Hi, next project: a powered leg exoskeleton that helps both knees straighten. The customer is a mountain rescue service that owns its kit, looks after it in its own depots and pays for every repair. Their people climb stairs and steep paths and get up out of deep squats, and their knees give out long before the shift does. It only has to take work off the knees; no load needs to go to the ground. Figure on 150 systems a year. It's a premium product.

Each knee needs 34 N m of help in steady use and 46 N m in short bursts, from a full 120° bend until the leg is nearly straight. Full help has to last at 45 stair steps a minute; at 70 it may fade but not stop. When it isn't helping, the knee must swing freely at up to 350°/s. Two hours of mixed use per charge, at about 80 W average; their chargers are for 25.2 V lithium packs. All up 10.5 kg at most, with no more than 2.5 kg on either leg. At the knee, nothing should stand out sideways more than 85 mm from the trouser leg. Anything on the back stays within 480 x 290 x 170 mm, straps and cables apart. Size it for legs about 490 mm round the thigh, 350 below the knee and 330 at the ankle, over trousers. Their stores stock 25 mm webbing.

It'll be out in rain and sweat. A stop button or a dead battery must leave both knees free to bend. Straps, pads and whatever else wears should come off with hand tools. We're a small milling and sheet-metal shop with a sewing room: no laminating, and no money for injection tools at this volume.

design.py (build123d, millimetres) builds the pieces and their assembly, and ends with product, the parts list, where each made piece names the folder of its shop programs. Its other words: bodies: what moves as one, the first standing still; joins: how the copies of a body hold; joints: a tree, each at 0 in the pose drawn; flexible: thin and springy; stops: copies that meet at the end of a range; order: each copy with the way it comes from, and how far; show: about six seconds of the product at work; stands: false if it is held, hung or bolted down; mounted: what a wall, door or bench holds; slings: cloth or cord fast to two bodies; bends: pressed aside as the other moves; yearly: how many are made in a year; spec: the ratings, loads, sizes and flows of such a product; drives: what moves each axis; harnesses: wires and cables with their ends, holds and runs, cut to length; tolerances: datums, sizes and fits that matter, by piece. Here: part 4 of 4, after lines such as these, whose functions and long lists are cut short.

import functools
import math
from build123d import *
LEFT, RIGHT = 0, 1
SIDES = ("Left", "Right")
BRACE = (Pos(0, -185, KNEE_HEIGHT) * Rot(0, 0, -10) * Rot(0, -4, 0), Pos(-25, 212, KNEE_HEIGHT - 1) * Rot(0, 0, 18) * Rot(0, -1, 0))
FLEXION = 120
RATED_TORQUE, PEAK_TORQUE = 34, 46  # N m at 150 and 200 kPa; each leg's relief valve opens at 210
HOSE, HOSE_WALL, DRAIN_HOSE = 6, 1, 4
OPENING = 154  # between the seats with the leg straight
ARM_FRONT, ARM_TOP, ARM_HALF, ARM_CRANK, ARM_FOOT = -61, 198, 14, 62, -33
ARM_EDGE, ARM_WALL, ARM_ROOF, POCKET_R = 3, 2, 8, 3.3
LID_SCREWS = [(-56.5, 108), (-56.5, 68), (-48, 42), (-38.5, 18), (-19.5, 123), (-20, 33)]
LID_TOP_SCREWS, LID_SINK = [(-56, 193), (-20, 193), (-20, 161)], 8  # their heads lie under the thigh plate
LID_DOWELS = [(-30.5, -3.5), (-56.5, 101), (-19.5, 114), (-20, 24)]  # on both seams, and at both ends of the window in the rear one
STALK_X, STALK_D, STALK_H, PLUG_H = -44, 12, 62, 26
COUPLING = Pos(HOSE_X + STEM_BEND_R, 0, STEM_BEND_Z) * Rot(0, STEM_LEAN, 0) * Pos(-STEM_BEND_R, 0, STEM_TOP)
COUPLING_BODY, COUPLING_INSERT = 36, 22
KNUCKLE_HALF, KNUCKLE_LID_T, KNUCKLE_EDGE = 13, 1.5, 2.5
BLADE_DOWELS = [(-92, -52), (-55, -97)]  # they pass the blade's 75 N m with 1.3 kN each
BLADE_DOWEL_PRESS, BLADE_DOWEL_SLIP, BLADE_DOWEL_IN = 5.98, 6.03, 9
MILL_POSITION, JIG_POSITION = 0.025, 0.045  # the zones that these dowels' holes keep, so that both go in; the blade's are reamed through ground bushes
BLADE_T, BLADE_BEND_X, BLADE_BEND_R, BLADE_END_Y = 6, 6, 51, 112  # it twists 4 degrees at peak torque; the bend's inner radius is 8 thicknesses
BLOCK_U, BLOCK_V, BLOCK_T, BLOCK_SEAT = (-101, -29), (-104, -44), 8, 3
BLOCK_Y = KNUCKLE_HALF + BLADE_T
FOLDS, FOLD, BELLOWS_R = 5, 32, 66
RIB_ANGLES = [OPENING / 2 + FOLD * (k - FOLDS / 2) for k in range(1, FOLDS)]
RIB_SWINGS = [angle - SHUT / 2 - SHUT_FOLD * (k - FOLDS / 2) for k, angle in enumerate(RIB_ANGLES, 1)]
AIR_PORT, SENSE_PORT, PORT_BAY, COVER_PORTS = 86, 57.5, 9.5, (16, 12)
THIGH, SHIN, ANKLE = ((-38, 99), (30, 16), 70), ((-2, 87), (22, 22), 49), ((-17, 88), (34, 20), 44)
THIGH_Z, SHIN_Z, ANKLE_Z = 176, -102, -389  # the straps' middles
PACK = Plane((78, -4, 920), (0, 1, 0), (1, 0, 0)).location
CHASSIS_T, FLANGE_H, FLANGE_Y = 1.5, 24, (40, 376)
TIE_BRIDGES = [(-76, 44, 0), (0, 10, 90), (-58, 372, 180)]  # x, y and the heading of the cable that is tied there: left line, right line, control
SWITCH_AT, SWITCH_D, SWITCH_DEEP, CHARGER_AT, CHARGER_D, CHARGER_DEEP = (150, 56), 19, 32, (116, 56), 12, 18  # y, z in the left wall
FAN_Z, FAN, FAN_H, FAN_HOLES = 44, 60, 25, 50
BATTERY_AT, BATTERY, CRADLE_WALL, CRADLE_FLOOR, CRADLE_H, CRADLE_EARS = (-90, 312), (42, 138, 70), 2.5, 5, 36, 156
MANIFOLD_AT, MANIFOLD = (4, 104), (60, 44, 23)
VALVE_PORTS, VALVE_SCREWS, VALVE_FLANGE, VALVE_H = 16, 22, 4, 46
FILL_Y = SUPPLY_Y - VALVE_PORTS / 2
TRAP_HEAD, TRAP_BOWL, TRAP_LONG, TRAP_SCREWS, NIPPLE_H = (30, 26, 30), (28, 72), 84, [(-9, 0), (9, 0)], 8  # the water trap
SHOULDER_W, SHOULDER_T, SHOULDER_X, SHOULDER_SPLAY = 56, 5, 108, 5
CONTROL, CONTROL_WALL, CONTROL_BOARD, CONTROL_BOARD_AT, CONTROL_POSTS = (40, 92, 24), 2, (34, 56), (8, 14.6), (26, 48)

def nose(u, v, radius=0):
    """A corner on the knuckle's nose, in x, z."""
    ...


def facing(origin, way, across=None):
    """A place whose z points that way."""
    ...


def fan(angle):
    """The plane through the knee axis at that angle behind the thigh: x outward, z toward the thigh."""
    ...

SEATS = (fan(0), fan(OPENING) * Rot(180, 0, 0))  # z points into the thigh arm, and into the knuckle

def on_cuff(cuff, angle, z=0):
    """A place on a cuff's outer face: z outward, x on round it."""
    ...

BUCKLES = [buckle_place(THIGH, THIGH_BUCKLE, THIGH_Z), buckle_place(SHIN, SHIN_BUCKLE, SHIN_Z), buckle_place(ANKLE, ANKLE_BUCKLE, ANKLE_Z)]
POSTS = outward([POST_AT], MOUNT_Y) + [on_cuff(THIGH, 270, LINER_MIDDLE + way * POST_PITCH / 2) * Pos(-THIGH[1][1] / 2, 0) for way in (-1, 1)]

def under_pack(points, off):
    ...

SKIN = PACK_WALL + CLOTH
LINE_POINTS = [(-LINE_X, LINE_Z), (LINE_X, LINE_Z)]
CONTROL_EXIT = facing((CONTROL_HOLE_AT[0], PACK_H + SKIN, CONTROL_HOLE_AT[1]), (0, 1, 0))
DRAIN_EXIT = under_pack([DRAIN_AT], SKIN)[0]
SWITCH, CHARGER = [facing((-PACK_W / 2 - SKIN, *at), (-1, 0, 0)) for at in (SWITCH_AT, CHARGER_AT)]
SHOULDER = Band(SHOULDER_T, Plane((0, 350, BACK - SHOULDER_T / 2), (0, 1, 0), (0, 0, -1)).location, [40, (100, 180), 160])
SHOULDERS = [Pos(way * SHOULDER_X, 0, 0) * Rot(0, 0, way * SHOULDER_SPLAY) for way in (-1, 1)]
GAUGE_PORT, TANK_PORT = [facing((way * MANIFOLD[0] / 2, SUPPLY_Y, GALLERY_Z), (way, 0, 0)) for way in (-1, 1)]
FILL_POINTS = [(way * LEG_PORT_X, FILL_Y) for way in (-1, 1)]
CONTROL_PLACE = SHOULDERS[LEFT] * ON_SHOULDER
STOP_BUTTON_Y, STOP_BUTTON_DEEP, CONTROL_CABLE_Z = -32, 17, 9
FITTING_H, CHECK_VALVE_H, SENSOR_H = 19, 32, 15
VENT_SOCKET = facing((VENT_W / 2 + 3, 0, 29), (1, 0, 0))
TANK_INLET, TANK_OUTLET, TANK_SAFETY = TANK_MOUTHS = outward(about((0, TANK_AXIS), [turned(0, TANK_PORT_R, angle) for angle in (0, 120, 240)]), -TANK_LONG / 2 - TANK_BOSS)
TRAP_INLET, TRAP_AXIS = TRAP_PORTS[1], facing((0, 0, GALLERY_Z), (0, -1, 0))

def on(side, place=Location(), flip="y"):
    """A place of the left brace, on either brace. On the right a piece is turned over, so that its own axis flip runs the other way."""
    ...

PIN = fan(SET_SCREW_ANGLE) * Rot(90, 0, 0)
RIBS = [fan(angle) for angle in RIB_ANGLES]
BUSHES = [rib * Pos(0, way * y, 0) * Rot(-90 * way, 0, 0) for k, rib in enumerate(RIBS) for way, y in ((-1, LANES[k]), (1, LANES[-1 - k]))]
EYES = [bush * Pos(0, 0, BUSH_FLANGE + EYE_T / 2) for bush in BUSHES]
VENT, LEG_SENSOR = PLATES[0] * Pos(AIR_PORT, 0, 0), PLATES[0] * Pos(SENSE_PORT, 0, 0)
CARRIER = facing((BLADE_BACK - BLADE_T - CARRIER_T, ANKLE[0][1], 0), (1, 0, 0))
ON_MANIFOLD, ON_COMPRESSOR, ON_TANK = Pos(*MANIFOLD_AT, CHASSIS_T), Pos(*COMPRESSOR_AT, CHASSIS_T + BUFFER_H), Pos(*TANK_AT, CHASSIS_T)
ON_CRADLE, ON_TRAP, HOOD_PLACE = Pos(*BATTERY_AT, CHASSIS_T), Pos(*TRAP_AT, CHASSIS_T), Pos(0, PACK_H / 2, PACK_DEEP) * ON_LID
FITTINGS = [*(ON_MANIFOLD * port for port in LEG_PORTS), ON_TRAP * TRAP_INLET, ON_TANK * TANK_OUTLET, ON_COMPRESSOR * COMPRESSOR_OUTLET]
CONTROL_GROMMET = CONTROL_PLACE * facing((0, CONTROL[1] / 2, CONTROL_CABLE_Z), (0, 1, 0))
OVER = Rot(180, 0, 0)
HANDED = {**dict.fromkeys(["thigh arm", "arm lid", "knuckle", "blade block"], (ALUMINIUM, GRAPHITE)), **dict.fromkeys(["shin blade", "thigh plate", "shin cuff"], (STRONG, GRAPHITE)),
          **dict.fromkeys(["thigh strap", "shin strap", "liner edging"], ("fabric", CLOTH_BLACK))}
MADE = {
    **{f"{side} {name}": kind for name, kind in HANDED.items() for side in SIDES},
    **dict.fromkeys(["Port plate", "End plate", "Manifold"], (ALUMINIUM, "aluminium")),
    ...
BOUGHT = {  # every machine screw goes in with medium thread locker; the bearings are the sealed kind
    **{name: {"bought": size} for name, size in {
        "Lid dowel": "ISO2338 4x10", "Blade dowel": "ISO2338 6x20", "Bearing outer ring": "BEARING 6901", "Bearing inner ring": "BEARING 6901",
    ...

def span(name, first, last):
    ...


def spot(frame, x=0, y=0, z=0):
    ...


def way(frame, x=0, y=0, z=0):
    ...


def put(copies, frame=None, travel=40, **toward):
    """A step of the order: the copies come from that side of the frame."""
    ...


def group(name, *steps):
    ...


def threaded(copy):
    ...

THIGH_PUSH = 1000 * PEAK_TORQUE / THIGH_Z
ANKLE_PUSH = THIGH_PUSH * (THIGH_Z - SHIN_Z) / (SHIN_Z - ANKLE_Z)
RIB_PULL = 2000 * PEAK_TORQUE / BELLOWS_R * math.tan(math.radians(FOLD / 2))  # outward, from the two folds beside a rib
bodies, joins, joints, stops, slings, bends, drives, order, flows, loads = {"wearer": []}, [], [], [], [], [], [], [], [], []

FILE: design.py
for side, Side in enumerate(SIDES):
    leg, frame, name = Side.lower(), on(side, flip="z"), f"{Side.lower()} knee"  # y points in toward the leg on both sides
    brace = BRACE[side]

    def of(piece, count):
        return span(piece, side * count + 1, side * count + count)

    def one(piece):
        return f"{Side} {piece}-1" if piece in HANDED else f"{piece}-{side + 1}"

    bladder, sleeve, ribs, eyes, clamps = one("Bladder"), one("Bellows sleeve"), of("Rib", len(RIBS)), of("Rib eye", len(EYES)), of("Band clamp", 2)
    cover = [of("Cover end", 2)[0], of("End gore", 2)[0], *of("Cover gore", FOLDS - 2), of("End gore", 2)[1], of("Cover end", 2)[1]]  # from the thigh to the shin
    plates, sockets, plugs, buckle_screws = [one("Port plate"), one("End plate")], of("Buckle socket", 2), of("Buckle plug", 2), of("Buckle screw", 4)
    outer_rings, inner_rings, bushes, cuff_inserts = of("Bearing outer ring", 2), of("Bearing inner ring", 2), of("Rib bush", len(BUSHES)), of("Cuff insert", 2)
    bindings, edgings = [one("Inner ankle binding"), one("Outer ankle binding")], [one("liner edging"), f"{SIDES[1 - side]} liner edging-2"]
    shin, rib_bodies = f"{leg} shin", [f"{leg} rib {k}" for k in range(1, FOLDS)]
    hinge = {"type": "hinge", "on": "wearer", "at": spot(brace), "axis": way(brace, y=-1)}

    bodies[shin] = [
        *map(one, ["knuckle", "shin blade", "blade block", "shin cuff", "shin strap", "Hinge pin", "Encoder magnet", "Pin set screw", "Stop pad", "Knuckle lid", "Clamp bar", "Shin buckle seat", "Shin pad",
                   "Calf pad", "Ankle carrier", "Heel plate", "Ankle cuff", "Ankle pad", "Ankle strap", "Ankle patch", "Sew-on buckle socket", "Sew-on buckle plug"]),
        *inner_rings, *bindings, *of("Shin hook", 2), *of("Knuckle lid screw", 2), *of("Blade screw", 2), *of("Blade dowel", 2), plates[1], clamps[1], cover[-1], *of("Lug screw", 4)[2:],
        *of("Shin screw", 2), *of("Carrier screw", 2), *cuff_inserts, *of("Heel post", 2), *of("Heel screw", 2), sockets[1], plugs[1], *buckle_screws[2:]]
    shut = dict(zip(rib_bodies, RIB_SWINGS))  # the ribs close up ahead of the shin as it bends
    joints.append({"name": name, "moves": shin, "range": [0, FLEXION], "after": shut, **hinge})
    stops += [{"joint": name, "at": 0, "between": [one("knuckle"), one("thigh arm")]},  # the vent valve lets the pressure off over the last 15 degrees, and the buffer lands first
              {"joint": name, "at": FLEXION, "between": plates[::-1]}]  # a wearer who kneels on the bump stops with twice the peak torque presses them with 1.3 kN
    # The drive is the bellows between these two plates. It only straightens the knee, and the wearer bends it. With both valves shut it is an air spring; the vent valve on its port
    # lets it down under control of the sensor beside it, or wide open in 0.2 s, and a vented swing at full speed meets 1.6 N m
    drives.append({"joint": name, "by": plates, "rated": RATED_TORQUE, "peak": PEAK_TORQUE, "speed": 350, "brake": False})
    flows.append({"of": "air", "bar": 2, "in": spot(on(side, COUPLING), z=COUPLING_BODY + COUPLING_INSERT - 3), "out": spot(on(side, SEATS[1]), AIR_PORT, z=-5), "bore": 3.5})
    loads += [{"joint": name, "newton_metres": PEAK_TORQUE}, {"on": ribs[1], "newtons": round(RIB_PULL), "way": way(on(side, RIBS[1]), x=1)},
              {"on": one("shin cuff"), "newtons": round(THIGH_PUSH + ANKLE_PUSH), "way": way(brace, x=-1), "at": spot(on(side, on_cuff(SHIN, 90, SHIN_Z)), x=-SHIN[1][1] / 2)},
              {"on": one("Heel plate"), "newtons": round(ANKLE_PUSH), "way": way(brace, x=1), "at": spot(on(side, on_cuff(ANKLE, 270, ANKLE_Z)), x=-ANKLE[1][1] / 2)}]

    # Each rib swings free on the bushes. Nothing but the air in the folds at its two sides sets its angle, and it shuts no further than the ribs above it let it
    for k, (body, rib) in enumerate(zip(rib_bodies, ribs)):
        pair = slice(2 * k, 2 * k + 2)
        bodies[body] = [rib, *eyes[pair], *bushes[pair], cover[k + 2]]
        joints.append({"name": body, "moves": body, "range": [0, shut[body]], "after": {above: shut[above] for above in rib_bodies[:k]}, "holds_by": "load", **hinge})
        joins += [*([eye, rib, "weld"] for eye in eyes[pair]), *([bush, eye, "press"] for bush, eye in zip(bushes[pair], eyes[pair])), [cover[k + 2], rib, "glue"]]
        order.append(group(body, put(rib), put(eyes[pair], on(side, RIBS[k]), x=-1), *(put(bush, frame, 5, y=inside) for bush, inside in zip(bushes[pair], (1, -1)))))
    bends += [[wall, rib] for wall in (bladder, sleeve, *cover[1:-1]) for rib in ribs] + [[sleeve, eye] for eye in eyes]  # the ribs fold rubber and cloth between them
    bends += [[cloth, heel_side] for cloth in cover[3:5] for heel_side in (*map(one, ["knuckle", "Knuckle lid", "End plate", "shin cuff", "Shin pad"]), *of("Knuckle lid screw", 2))]  # and the shin brushes the slack cover
    slings += [[bladder, "wearer", shin], [sleeve, "wearer", shin], *map(list, zip(cover[1:-1], ["wearer", *rib_bodies], [*rib_bodies, shin]))]
    joins += [
        *([a, b, "clamp"] for clamp, plate in zip(clamps, plates) for a, b in ((clamp, sleeve), (bladder, plate))),
        *([a, b, "sew"] for a, b in zip(cover, cover[1:])),  # the cover bears no pressure: its laser-sealed edges butt in flatlock seams
        [outer_rings[0], one("thigh arm"), "press"], [outer_rings[1], one("arm lid"), "press"], *([pin, one("thigh arm"), "press"] for pin in of("Lid dowel", len(LID_DOWELS))),
        [one("Encoder magnet"), one("Hinge pin"), "glue"], *([pin, one("knuckle"), "press"] for pin in [*of("Blade dowel", 2), one("Stop pad")]),
        *([insert, one("Ankle carrier"), "press"] for insert in cuff_inserts),  # the knurled inserts are melted in
        *([one(a), one(b), "sew"] for a, b in [("Thigh pad", "Thigh liner"), ("Thigh wrap", "Thigh liner"), ("thigh strap", "Thigh liner"), ("thigh strap", "Thigh wrap"),
                                               ("Calf pad", "shin strap"), ("Ankle pad", "Ankle cuff"), ("Ankle strap", "Ankle cuff"), ("Ankle patch", "Ankle strap"), ("Sew-on buckle socket", "Ankle cuff")]),
        *([tape, one("Thigh liner"), "sew"] for tape in edgings), *([tape, one("Ankle cuff"), "sew"] for tape in bindings), *(join for hook in of("Shin hook", 2) for join in ([hook, one("shin cuff"), "glue"], [one("Shin pad"), hook, "glue"])),  # the tape's hook half stays on the cuff and its loop half on the pad, which pulls off
        [one("shin strap"), one("shin cuff"), "tie"],  # its loop is stitched shut round the bar
        [one("Air stem"), one("Vent valve"), "clamp"], [one("Air stem"), one("Coupling body"), "clamp"],  # by the valve's toothed collet and the coupling's nut
    ]

    seats, posts = [on(side, seat) for seat in SEATS], [on(side, post) for post in POSTS]
    carrier, buckles, pin = on(side, CARRIER), [on(side, b) for b in BUCKLES], on(side, PIN)
    order += [
        # The limp bladder is leak tested, and drawn into sleeve and ribs; the cover is sewn as a hood, and spread at its slit to go over them and the bare lugs.
        # Only then are valve and sensor screwed in through its holes
        group(f"{leg} cover", put(cover[0]), *(put(cloth, on(side, fan(angle)), z=-1) for cloth, angle in zip(cover[1:], [0, *RIB_ANGLES, OPENING]))),
        group(f"{leg} bellows", put(bladder), {"put": [sleeve], "along": bladder}, *({"put": [f"@{body}"], "along": sleeve} for body in rib_bodies),
              *(put(piece[k], seats[k], 50, z=1) for k in (0, 1) for piece in (clamps, plates)), {"put": [f"@{leg} cover"], "in_place": "opened"},
              put([one("Vent valve"), one("Pressure sensor")], seats[0], z=1), put(one("Knee silencer"), frame, y=1), put(one("Exhaust plug"), frame, y=-1)),
        group(f"{leg} knee unit", put(one("knuckle")), put(of("Blade dowel", 2), frame, y=1), put(one("Stop pad"), brace, z=1), put(f"@{leg} bellows", seats[1], 60, z=-1),
              put(of("Lug screw", 4)[2:], frame, y=1), put(one("Hinge pin"), frame, 60, y=1), put(one("Pin set screw"), pin, 20, x=1), put(one("Encoder magnet"), frame, y=-1),
              put(one("Knuckle lid"), frame, y=1), put(of("Knuckle lid screw", 2), frame, y=1)),
        group(f"{leg} lid", put(one("arm lid")), put([outer_rings[1], inner_rings[1]], frame, y=-1)),
        # All that is sewn is finished before it meets a plate, but for the shin strap's loop, whose seam lies 20 mm beyond its cuff
        group(f"{leg} shin cuff", put(one("shin cuff")), put(of("Shin hook", 2), frame, 25, x=1, y=1), put(one("Shin buckle seat"), buckles[1], z=1), put([sockets[1], plugs[1]], buckles[1], z=1), put(buckle_screws[2:], buckles[1], 20, z=-1),
              threaded(one("shin strap")), put(one("Calf pad"), brace, 60, z=1)),
        group(f"{leg} thigh cuff", put([sockets[0], plugs[0]]), threaded(one("thigh strap")), *(put(one(cloth), brace, 130, z=1) for cloth in ("Thigh liner", "Thigh wrap", "Thigh pad", "liner edging")),
              put(edgings[1], brace, z=-1), {"put": [one("thigh plate")], "path": [way(frame, x=1.5, y=-2.6), way(brace, z=-130)]}, put(one("Thigh buckle seat"), brace, z=1), put(buckle_screws[:2], buckles[0], 20, z=-1),
              *(put(copy, post, 20, z=out) for piece, out in (("Lining post", -1), ("Lining screw", 1)) for copy, post in zip(of(piece, 3), posts))),
        group(f"{leg} ankle cuff", put(one("Ankle cuff")), put([one("Sew-on buckle socket"), one("Sew-on buckle plug")], buckles[2], z=1), threaded(one("Ankle strap")), put(one("Ankle patch"), frame, y=1),
              put(one("Ankle pad"), brace, 70, z=-1), put(bindings, brace, z=1), put(one("Heel plate"), brace, 70, z=1), put(of("Heel post", 2), carrier, 25, z=-1)),
        group(f"{leg} ankle", put(one("Ankle carrier")), put(cuff_inserts, carrier, z=1), put(f"@{leg} ankle cuff", carrier, z=-1), put(of("Heel screw", 2), carrier, z=1)),
        put(one("thigh arm"), frame, y=-1),
        put([outer_rings[0], inner_rings[0]], frame, y=1), put([*of("Lid dowel", len(LID_DOWELS)), one("Leg board")], frame, y=1), put(of("Small board screw", 4)[:2], frame, y=1),
        put([one("Leg socket"), one("Hose gland")], brace, z=1),
        put(f"@{leg} knee unit", frame, 90, y=1), put(of("Lug screw", 4)[:2], frame, y=1),  # with the knee bent 15 degrees, so that the buffer is free
        put(one("Air stem"), brace, 120, z=1), put([one("Coupling body"), one("Coupling insert"), *of("Coupling nut", 2)], on(side, COUPLING), z=1),
        put(f"@{leg} lid", frame, y=1), put(of("Lid screw", len(LID_SCREWS + LID_TOP_SCREWS)), frame, y=1),
        put(of("Encoder washer", 2), frame, y=-1), put(one("Encoder board"), frame, y=-1), put(of("Small board screw", 4)[2:], frame, y=-1),
        put(of("Hub cap", 2)[0], frame, y=-1), put(of("Cap screw", 4)[:2], frame, y=-1), put(of("Hub cap", 2)[1], frame, y=1), put(of("Cap screw", 4)[2:], frame, y=1),
        put(one("Clamp bar"), frame, y=-1), put(one("shin blade"), frame, y=1), put(one("blade block"), frame, y=1), put(of("Blade screw", 2), frame, y=1),
        put(f"@{leg} shin cuff", frame, y=1), put(of("Shin screw", 2), frame, 25, y=1), put(one("Shin pad"), frame, 25, x=1, y=1),
        put(f"@{leg} ankle", brace, 60, z=-1), put(of("Carrier screw", 2), carrier, z=1),
        put(f"@{leg} thigh cuff", frame, y=1), put(of("Thigh screw", 4), frame, y=1), put(one("Leg plug"), brace, z=1),
    ]

control = PACK * CONTROL_PLACE
joins += [
    *([clinch, "Chassis-1", "press"] for clinch in span("Clinch nut", 1, 12)),
    *([copy, "Back panel-1", "sew"] for copy in ["Pack gusset-1", "Waist belt-1", *span("Shoulder strap", 1, 2), *span("Shoulder webbing", 1, 2)]),
    *([copy, "Back panel-1", "sew"] for copy in span("Back hook", 1, 4)),
    *([f"Back pad-{(n + 1) // 2}", f"Back hook-{n}", "glue"] for n in range(1, 5)),  # the hook halves are sewn to the panel, the loop halves glued to the pads
    *([copy, "Waist belt-1", "sew"] for copy in ["Belt tail-1", *span("Belt binding", 1, 2)]),
    ["Bag zip-1", "Pack gusset-1", "sew"], ["Lid cloth-1", "Lid zip-1", "sew"], ["Lid shell-1", "Lid cloth-1", "glue"],
    ["Sew-on buckle socket-3", "Shoulder strap-1", "sew"], ["Sew-on buckle socket-4", "Shoulder strap-2", "sew"],
    ["Control back-1", "Shoulder strap-1", "sew"], ["Key membrane-1", "Control case-1", "glue"],
    ["Battery strap-1", "Battery-1", "tie"], ["Battery strap-1", "Battery cradle-1", "tie"],  # it closes on hook and loop
    *([copy, "Pack wall-1", "snap"] for copy in ["Top grommet-1", "Drain grommet-1", *span("Line grommet", 1, 2)]), ["Control grommet-1", "Control case-1", "snap"],
]
order += [
    group("valve block", put("Manifold-1"), put(span("Fill valve", 1, 2), PACK, z=1), put(span("Valve screw", 1, 4), PACK, 60, z=1), put(span("Push-in fitting", 1, 2), PACK, y=-1),
          *(put(copy, PACK, x=1) for copy in ("Nipple-1", "Water trap-1", "Push-in fitting-3")), put(span("Relief valve", 1, 2), PACK, y=1), put("Pressure sensor-3", PACK, x=-1)),
    group("compressor", put("Compressor-1"), put(span("Mount stud", 1, 4) + span("Mount rubber", 1, 4) + span("Mount plate", 1, 4), PACK, z=-1), put(["Push-in fitting-5", "Intake filter-1"], PACK, y=-1)),
    group("reservoir", put("Reservoir-1"), put(["Push-in fitting-4", "Check valve-1", "Safety valve-1"], PACK, y=-1)),
    group("strap control", put("Control case-1"), put(["Stop button-1", "Key membrane-1"], control, z=1), put(["Stop button nut-1", "Control board-1"], control, z=-1), put(span("Control screw", 1, 4), control, z=-1),
          put("Control grommet-1", control, y=1)),
    # Bag, harness and lid are sewn while they are empty and limp; the finished bag is drawn over the loaded chassis
    group("bag", put("Back panel-1"), put(span("Back hook", 1, 4), PACK, z=-1), put(["Waist belt-1", *span("Back pad", 1, 2), *span("Shoulder strap", 1, 2)], PACK, z=-1), put(span("Belt binding", 1, 2), PACK, x=-1), put("Belt tail-1", PACK, x=1),
          *(put([f"Sew-on buckle socket-{n}", f"Sew-on buckle plug-{n}"], PACK, z=-1) for n in (3, 4)), threaded("Shoulder webbing-1"), threaded("Shoulder webbing-2"), put("Control back-1", control, z=1),
          put("Pack gusset-1", PACK, z=1), put("Bag zip-1", PACK, z=1), put(["Back foam-1", *span("Back spacer", 1, 4)], PACK, 120, z=1)),
    group("pack lid", put("Lid cloth-1"), put("Lid zip-1", PACK, z=1), put("Lid shell-1", PACK, z=-1), put("Rain hood-1", PACK, z=1), put(span("Hood screw", 1, 4), PACK, z=-1)),
    put("Chassis-1", PACK, z=1), put(span("Clinch nut", 1, 3), PACK, x=1), put(span("Clinch nut", 4, 6), PACK, x=-1), put(span("Clinch nut", 7, 10), PACK, z=1), put(span("Clinch nut", 11, 12), PACK, z=-1),
    put("@valve block", PACK, z=1), put("@compressor", PACK, z=1), put("@reservoir", PACK, z=1), put(["Battery cradle-1", *span("Standoff", 1, 4)], PACK, z=1),
    put(span("Mount washer", 1, 4), PACK, z=-1), put(span("Mount screw", 1, 4) + span("Chassis screw", 7, 12) + span("Standoff screw", 1, 4), PACK, z=-1), put(["Main board-1", *span("Cradle screw", 1, 2)], PACK, z=1), put(span("Standoff screw", 5, 8), PACK, z=1),
    put("Battery-1", PACK, 80, z=1), threaded("Battery strap-1"), put("Pack wall-1", PACK, 100, z=1),
    put("@bag", PACK, 110, z=-1), put(span("Chassis screw", 1, 3), PACK, x=-1), put(span("Chassis screw", 4, 6), PACK, x=1), put(span("Back washer", 1, 4), PACK, 20, z=-1), put(span("Back screw", 1, 4), PACK, 20, z=-1),
    put(["Power switch-1", "Charge socket-1"], PACK, x=-1), put(["Power switch nut-1", "Charge socket nut-1"], PACK, x=1),
    put("Fan-1", PACK, 80, z=1), put(span("Fan screw", 1, 4) + span("Line grommet", 1, 2) + ["Drain grommet-1"], PACK, y=-1), put(span("Fan nut", 1, 4) + ["Top grommet-1"], PACK, 15, y=1),
    put("@strap control", control, z=1), put(span("Control screw", 5, 8), control, z=-1), put("@pack lid", PACK, z=1),
]


# ---------------------------------------------------------------- wiring

# The sockets' nets, from pin 1 on
ENCODER_NETS, SENSOR_NETS, COMPRESSOR_NETS = ["+3V3", "SCL", "SDA", "GND"], ["+3V3", "GND", "PRESSURE"], ["TACHO", "SPEED", "GND"]
LINE_NETS, VENT_NETS = ["+5V", "GND", "CANH", "CANL", "SIDE", "FAULT"], ["VALVES", "VENT"]
PACK_LINE_NETS = [["LEGS", "GND", "CANH", "CANL", "GND", "FAULT_L", "VALVES", "VENT_L"], ["LEGS", "GND", "CANH", "CANL", "+3V3", "FAULT_R", "VALVES", "VENT_R"]]
CONTROL_NETS = ["+3V3", "KEYS", "LAMP1", "LAMP2", "LAMP3", "GND", "+5V", "STOP"]
STOP_NETS = ["+5V", "STOP", "+3V3", "LADDER"]  # one contact feeds the relays' coils, the other the keys' ladder
FILL_NETS = ["FILL_L", "FILL_R"]
COLOURS, COLOUR_OF = ["white", "brown", "green", "yellow", "grey", "pink", "blue", "red"], {"+3V3": "red", "+5V": "red", "GND": "black"}


def end(copy, by, place, **more):
    """A harness's end on a bought unit; it leaves along the place's z."""
    return {"on": copy, "by": by, "at": spot(place), "out": way(place, z=1), "row": way(place, x=1), **more}


def plug(board, reference, **more):
    return {"board": board, "ref": reference, **more}


def hold(place, **how):
    return {"at": spot(place), "along": way(place, z=1), **how}


def wires(nets, first, second, size, amps):
    return [[net, f"{first}.{pin}", f"{second}.{pin}", f"{size} {COLOUR_OF.get(net, COLOURS[pin - 1])}", amps] for pin, net in enumerate(nets, 1)]


def cable(nets, d, first, second):
    return {"kind": f"{len(nets)}x0.14 twisted-pair PUR cable", "d": d, "from": first, "to": second, "cores": [[net, str(pin), str(pin), COLOURS[pin - 1], 0.2] for pin, net in enumerate(nets, 1)]}


def hose(first, second, material="black PU"):
    return {"kind": f"{material} hose 6x4", "d": HOSE, "from": first, "to": second}


def lead(name, after, first, second, via, **contents):
    return {"name": name, "after": after, "ends": {"a": first, "b": second}, "runs": [["a", *via, "b"]], **contents}


MAIN, MOUTHS = "Main board-1", [PACK * fitting * Pos(0, 0, FITTING_H) for fitting in FITTINGS]
TIES = [hold(PACK * Pos(x, y, CHASSIS_T + 2.5) * Rot(0, 0, heading) * Rot(90, 0, 0), tie="Chassis-1") for x, y, heading in TIE_BRIDGES]  # they keep a snag off the board's plugs
FORK, BOOT_LONG = facing((20, 6, 390), (-0.9, 0.25, -0.25)), 30
HIP_LOOP, HIP_WAY = (300, 320), [(80, -32, 108), (98, -58, 84), (160, -76, 40)]  # each line bows round the hip; bent 120 degrees, the hip takes 365 of its 387 mm
harnesses = []
for side, Side in enumerate(SIDES):
    n, out = side + 1, (-1, 1)[side]

    def here(x, y, z):
        return spot(on(side, Pos(x, y, z)))

    harnesses += [
        {"name": f"{Side} socket lead", "after": f"Coupling body-{n}",
         "ends": {"board": plug(f"Leg board-{n}", "J1"), "socket": end(f"Leg socket-{n}", "solder", on(side, Pos(STALK_X, 0, ARM_TOP - ARM_ROOF) * OVER), pitch=1),
                  "valve": end(f"Vent valve-{n}", "JST GH 2", on(side, VENT * VENT_SOCKET))},
         "runs": [["board", 30, "socket"], ["socket", 92, here(-51, 3, 168), here(-49, 6, 130), "valve"]],
         "wires": [*wires(LINE_NETS, "board", "socket", "AWG28 PTFE", 0.1),
                   *([net, f"socket.{len(LINE_NETS) + pin}", f"valve.{pin}", f"AWG26 PTFE {colour}", 0.17] for pin, (net, colour) in enumerate(zip(VENT_NETS, ("blue", "violet")), 1))]},
        {"name": f"{Side} encoder lead", "after": f"Coupling body-{n}", "ends": {"a": plug(f"Leg board-{n}", "J2"), "b": plug(f"Encoder board-{n}", "J1")},
         "holds": {"floor": hold(on(side, Pos(-42, ARM_WALL - ARM_HALF + 1, 58) * OVER), by="tape", on=f"{Side} thigh arm-1")},
         "runs": [["a", 102, here(-46, -6, 110), here(-42, -13, 86), "floor", 96, here(-35, -5, 36), here(-29, -4, 22), "b"]], "wires": wires(ENCODER_NETS, "a", "b", "AWG30 PTFE", 0.02)},
        lead(f"{Side} pressure lead", f"Coupling body-{n}", plug(f"Leg board-{n}", "J3"), end(f"Pressure sensor-{n}", "lead", on(side, LEG_SENSOR * Pos(0, 0, SENSOR_H)), pitch=1), [112, here(-36, -6, 110), here(-35, -13, 86), here(-41, -7, 68)],
             wires=wires(SENSOR_NETS, "a", "b", "AWG28 PTFE", 0.01)),
        {"name": f"{Side} line", "after": "Top grommet-1",
         "ends": {"board": plug(MAIN, f"J{5 + side}", fitted_in_place=True), "valve": end(f"Push-in fitting-{n}", "fitting", MOUTHS[side]),
                  "plug": end(f"Leg socket-{n}", "push-pull 8", on(side, Pos(STALK_X, 0, ARM_TOP + STALK_H + PLUG_H)), drawn=f"Leg plug-{n}"),
                  "coupling": end(f"Coupling insert-{n}", "fitting", on(side, COUPLING * Pos(0, 0, COUPLING_BODY + COUPLING_INSERT)))},
         "holds": {"grommet": hold(PACK * under_pack(LINE_POINTS, SKIN / 2)[side], by=f"Line grommet-{n}"), "boot": hold(on(side, FORK * Pos(0, 0, -BOOT_LONG))), "fork": hold(on(side, FORK)), "tie": TIES[side]},
         "runs": [["board", (96, 150)[side], spot(PACK, *((-76, 92, 46), (-66, 60, 40))[side]), "tie", (90, 150)[side], *[spot(PACK, 66, 40, 40)] * side, "grommet"], ["valve", 145, "grommet"],
                  {"via": ["grommet", HIP_LOOP[side], *(spot(PACK, out * x, y, z) for x, y, z in HIP_WAY), spot(on(side, FORK), z=-2 * BOOT_LONG), "boot"], "cover": "braid"}, {"via": ["boot", BOOT_LONG, "fork"], "cover": "shrink"},
                  ["fork", 160, here(-18, 0, 396), here(-43, 0, 360), "plug"], ["fork", 57, "coupling"]],
         "cables": [cable([f"{a}>{b}" if a != b else a for a, b in zip(PACK_LINE_NETS[side], LINE_NETS + VENT_NETS)], 4.9, "board", "plug"), hose("valve", "coupling")]},
    ]

VALVES = {f"Fill valve-{n}": PACK * ON_MANIFOLD * Pos(*point, MANIFOLD[2] + VALVE_H) for n, point in enumerate(FILL_POINTS, 1)}
ON_STRAP = [PACK * SHOULDERS[LEFT] * SHOULDER.at(s) * Pos(0, 0, -SHOULDER_T / 2 - 2.5) * Rot(0, 90, 0) for s in (170, 310)]
harnesses += [
    # The hot air cools in a long bow of PTFE, which also takes up the compressor's shaking, and then in the reservoir
    lead("Compressor hose", "Main board-1", end("Push-in fitting-5", "fitting", MOUTHS[4]), end("Check valve-1", "fitting", PACK * ON_TANK * TANK_INLET * Pos(0, 0, CHECK_VALVE_H)),
         [270, spot(PACK, -6, 130, 94), spot(PACK, 34, 58, 80)], cables=[hose("a", "b", "PTFE")]),
    lead("Reservoir hose", "Main board-1", end("Push-in fitting-3", "fitting", MOUTHS[2]), end("Push-in fitting-4", "fitting", MOUTHS[3]),
         [160, spot(PACK, 116, 108, 22), spot(PACK, 88, 80, 40)], cables=[hose("a", "b")]),
    {"name": "Drain hose", "after": "Drain grommet-1",
     "ends": {"trap": end("Water trap-1", "fitting", PACK * ON_TRAP * TRAP_AXIS * Pos(0, 0, TRAP_LONG)), "out": {"by": "open", "at": spot(PACK * DRAIN_EXIT, z=12 - SKIN / 2), "out": way(PACK * DRAIN_EXIT, z=-1)}},
     "holds": {"grommet": hold(PACK * DRAIN_EXIT * Pos(0, 0, -SKIN / 2), by="Drain grommet-1")},
     "runs": [["trap", 80, "grommet", 12, "out"]], "cables": [{"kind": "black PU hose 4x2.5", "d": DRAIN_HOSE, "from": "trap", "to": "out"}]},
    {"name": "Battery lead", "after": "Power switch nut-1",
     "ends": {"board": plug(MAIN, "J1"), "battery": end("Battery-1", "XT30", PACK * ON_CRADLE * facing((8, -BATTERY[1] / 2, 58), (0, -1, 0))),
              "switch": end("Power switch-1", "solder", PACK * SWITCH * Pos(0, 0, -SWITCH_DEEP) * OVER, pitch=6)},
     "holds": {"fork": hold(PACK * facing((-80, 190, 62), (0, -1, 0)))},
     "runs": [["board", 45, "fork"], ["battery", 45, "fork"], ["fork", 50, "switch"]],
     "wires": [["GND", "board.1", "battery.1", "AWG16 silicone black", 8.3], ["CELLS", "battery.2", "switch.1", "AWG16 silicone red", 8.3], ["+BATT", "switch.2", "board.2", "AWG16 silicone red", 8.3]]},
    lead("Charge lead", "Power switch nut-1", end("Charge socket-1", "solder", PACK * CHARGER * Pos(0, 0, -CHARGER_DEEP) * OVER, pitch=4),
         end("Battery-1", "JST VH 2", PACK * ON_CRADLE * facing((-10, -BATTERY[1] / 2, 66), (0, -1, 0))), [140, spot(PACK, -100, 150, 74)], wires=wires(["CHARGE", "GND"], "a", "b", "AWG20 silicone", 3)),
    lead("Compressor lead", "Main board-1", plug(MAIN, "J2", keyed="socket contacts, where the battery's has pins"), end("Compressor-1", "lead", PACK * ON_COMPRESSOR * facing((-22, -80, 38), (0, -1, 0)), pitch=3), [60],
         wires=[["GND", "a.1", "b.1", "AWG16 silicone black", 7.2], ["DRIVE", "a.2", "b.2", "AWG16 silicone red", 7.2]]),
    lead("Compressor signals", "Main board-1", plug(MAIN, "J9"), end("Compressor-1", "lead", PACK * ON_COMPRESSOR * facing((-22, -80, 28), (0, -1, 0)), pitch=1.5), [80], wires=wires(COMPRESSOR_NETS, "a", "b", "AWG26", 0.01)),
    lead("Reservoir pressure lead", "Main board-1", plug(MAIN, "J7"), end("Pressure sensor-3", "lead", PACK * ON_MANIFOLD * GAUGE_PORT * Pos(0, 0, SENSOR_H), pitch=1), [35], wires=wires(SENSOR_NETS, "a", "b", "AWG28 PTFE", 0.01)),
    lead("Fan lead", "Fan nut-1", plug(MAIN, "J4"), end("Fan-1", "lead", PACK * facing((-FAN / 2, FAN_H - 4, FAN_Z - 14), (-1, 0, 0)), pitch=1.4), [95],
         wires=[["AUX", "a.1", "b.1", "AWG26 red", 0.17], ["FAN", "a.2", "b.2", "AWG26 black", 0.17]]),
    {"name": "Valve loom", "after": "Main board-1",
     "ends": {"board": plug(MAIN, "J3"), **{f"v{k}": end(name, "lead", place, pitch=1.5) for k, (name, place) in enumerate(VALVES.items())}},
     "holds": {"fork": hold(PACK * ON_MANIFOLD * facing((-42, FILL_Y - 6, 80), (1, 0, 0.6)))},
     "runs": [{"via": ["board", 70, "fork"], "cover": "ties"}, *(["fork", long, f"v{k}"] for k, long in enumerate((42, 70)))],
     "wires": [wire for k, net in enumerate(FILL_NETS) for wire in (["VALVES", f"board.{2 * k + 1}", f"v{k}.1", "AWG24 silicone red", 0.17], [net, f"board.{2 * k + 2}", f"v{k}.2", "AWG24 silicone black", 0.17])]},
    {"name": "Control cable", "after": "@strap control",
     "ends": {"a": plug(MAIN, "J8", fitted_in_place=True), "b": plug("Control board-1", "J1", fitted_in_place=True, after="Control grommet-1")},
     "holds": {"tie": TIES[2], "top": hold(PACK * CONTROL_EXIT * Pos(0, 0, -SKIN / 2), by="Top grommet-1"), "case": hold(PACK * CONTROL_GROMMET * Pos(0, 0, -CONTROL_WALL / 2) * OVER, by="Control grommet-1"),
               **{f"loop{k}": hold(place, by="tape", on="Shoulder strap-1") for k, place in enumerate(ON_STRAP)}},  # sewn loops of elastic tape
     "runs": [["a", 235, spot(PACK, -66, 190, 40), spot(PACK, -58, 250, 14), "tie", 49, "top", 130, "loop0", 148, spot(PACK * SHOULDERS[LEFT] * SHOULDER.at(240), z=-6), "loop1", 63, "case", 22, "b"]], "cables": [cable(CONTROL_NETS, 4.9, "a", "b")]},
    lead("Stop button lead", "Control screw-1", plug("Control board-1", "J2", out=way(control, z=-1)),
         end("Stop button-1", "solder", control * facing((0, STOP_BUTTON_Y + 5, CONTROL[2] - STOP_BUTTON_DEEP + 1), (0, 1, 0)), pitch=1.8), [22], wires=wires(STOP_NETS, "a", "b", "AWG26", 0.15)),
]


def knees(left, right, seconds):
    """A step of the show. The five folds of a bellows close together."""
    swings = {"knee": FLEXION, **{f"rib {k}": swing for k, swing in enumerate(RIB_SWINGS, 1)}}
    return {"move": {f"{leg} {joint}": swing * angle / FLEXION for leg, angle in (("left", left), ("right", right)) for joint, swing in swings.items()}, "seconds": seconds}


def dowel_positions(y, zone):
    return {"features": [{"at": [round(x, 2), y, round(z, 2)], "position": zone} for x, z, _ in (nose(*p) for p in BLADE_DOWELS)]}


DOWELLED = {"knuckle": (KNUCKLE_HALF - BLADE_DOWEL_IN / 2, MILL_POSITION), "shin blade": (KNUCKLE_HALF + BLADE_T / 2, JIG_POSITION), "blade block": (BLOCK_Y + BLOCK_T / 2, MILL_POSITION)}
tolerances = {f"{hand} {piece}": dowel_positions(flip * y, zone) for hand, flip in (("Left", 1), ("Right", -1)) for piece, (y, zone) in DOWELLED.items()}

product = {
    "name": "Pneumatic knee exoskeleton",
    "yearly": 150,
    "pieces": {**{name: {"folder": name.lower().replace(" ", "_"), "material": material, "finish": finish, **({"flexible": True} if name == "Key membrane" else {})} for name, (material, finish) in MADE.items()}, **BOUGHT},
    "bodies": bodies,
    "joins": joins,
    "joints": joints,
    "stops": stops,
    "slings": slings,
    "bends": bends,
    "drives": drives,
    # Air: the reservoir holds 1.5 l at 400 kPa, which is 3.7 l of free air above rated pressure. At rated torque all the way, a lift out of a deep squat takes 2.4 l, and a stair step, from 70 to 15 degrees,
    # 1.06 l: the compressor keeps up 47 such steps a minute. On a faster stair each fill valve shuts after the first 15 degrees of the rise, and the air expands from 34 to 18 N m, as the knee's own
    # moment falls: 0.66 l a step, which it keeps up at 76 a minute. All air passes the water trap before it meets a valve.
    # Rails: +24V (battery behind the power switch, 21 to 29.4 V, 9.5 A at most, fuse F1 12 A); DRIVE (+24V behind relay K1, 8.6 A; precharged from VALVES); VALVES (+24V behind F3 1.5 A and relay K2);
    # AUX (+24V behind F2 1 A); +5V (U1 from AUX, 0.5 A); LEGS (+5V behind F4 0.5 A); +3V3 (U2, 0.1 A; each leg board makes its own). The battery is charged in place (Charge lead, 29.4 V, 3 A).
    # Compressor: its own driver on DRIVE (J2, Compressor lead), speed and tacho on J9 (Compressor signals). Fill valves: Q1 and Q2 (J3, Valve loom). Fan: Q5 (J4, Fan lead).
    # Vent valves, at the knees: Q3 and Q4 (pins 7 and 8 of J5 and J6, then each line and its socket lead).
    # Reservoir pressure: J7. Knee encoders (I2C) and bellows pressures: each leg board's J2 and J3, then CAN through its socket lead and line to J5 (eight poles) and J6 (nine).
    # Keys, lamps and stop button: J8 (Control cable). The stop button's first contact drops K1 and K2; the controller reads both contacts, and turns Q1 to Q4 off as well.
    # Either way the fill valves shut, the vent valves open, and the knees swing free.
    "harnesses": harnesses,
    "order": order,
    "tolerances": tolerances,
    "show": [
        knees(70, 0, 0.7), knees(0, 70, 0.9), knees(70, 0, 0.9), knees(0, 0, 0.7),
        knees(FLEXION, FLEXION, 1.5), knees(0, 0, 1.3),
    ],
    "stands": False,
    "mounted": ["Left thigh plate-1", "Right thigh plate-1", "Chassis-1"],  # no wall: the wearer's thighs and back hold these, through straps and harness
    "spec": {"grams": 8200, "volts": 25.2, "watts": 80, "run_hours": 2, "flows": flows, "loads": loads},  # estimates: two braces of 1.6 kg and a pack of 5 kg; the watts are the mean in use
}
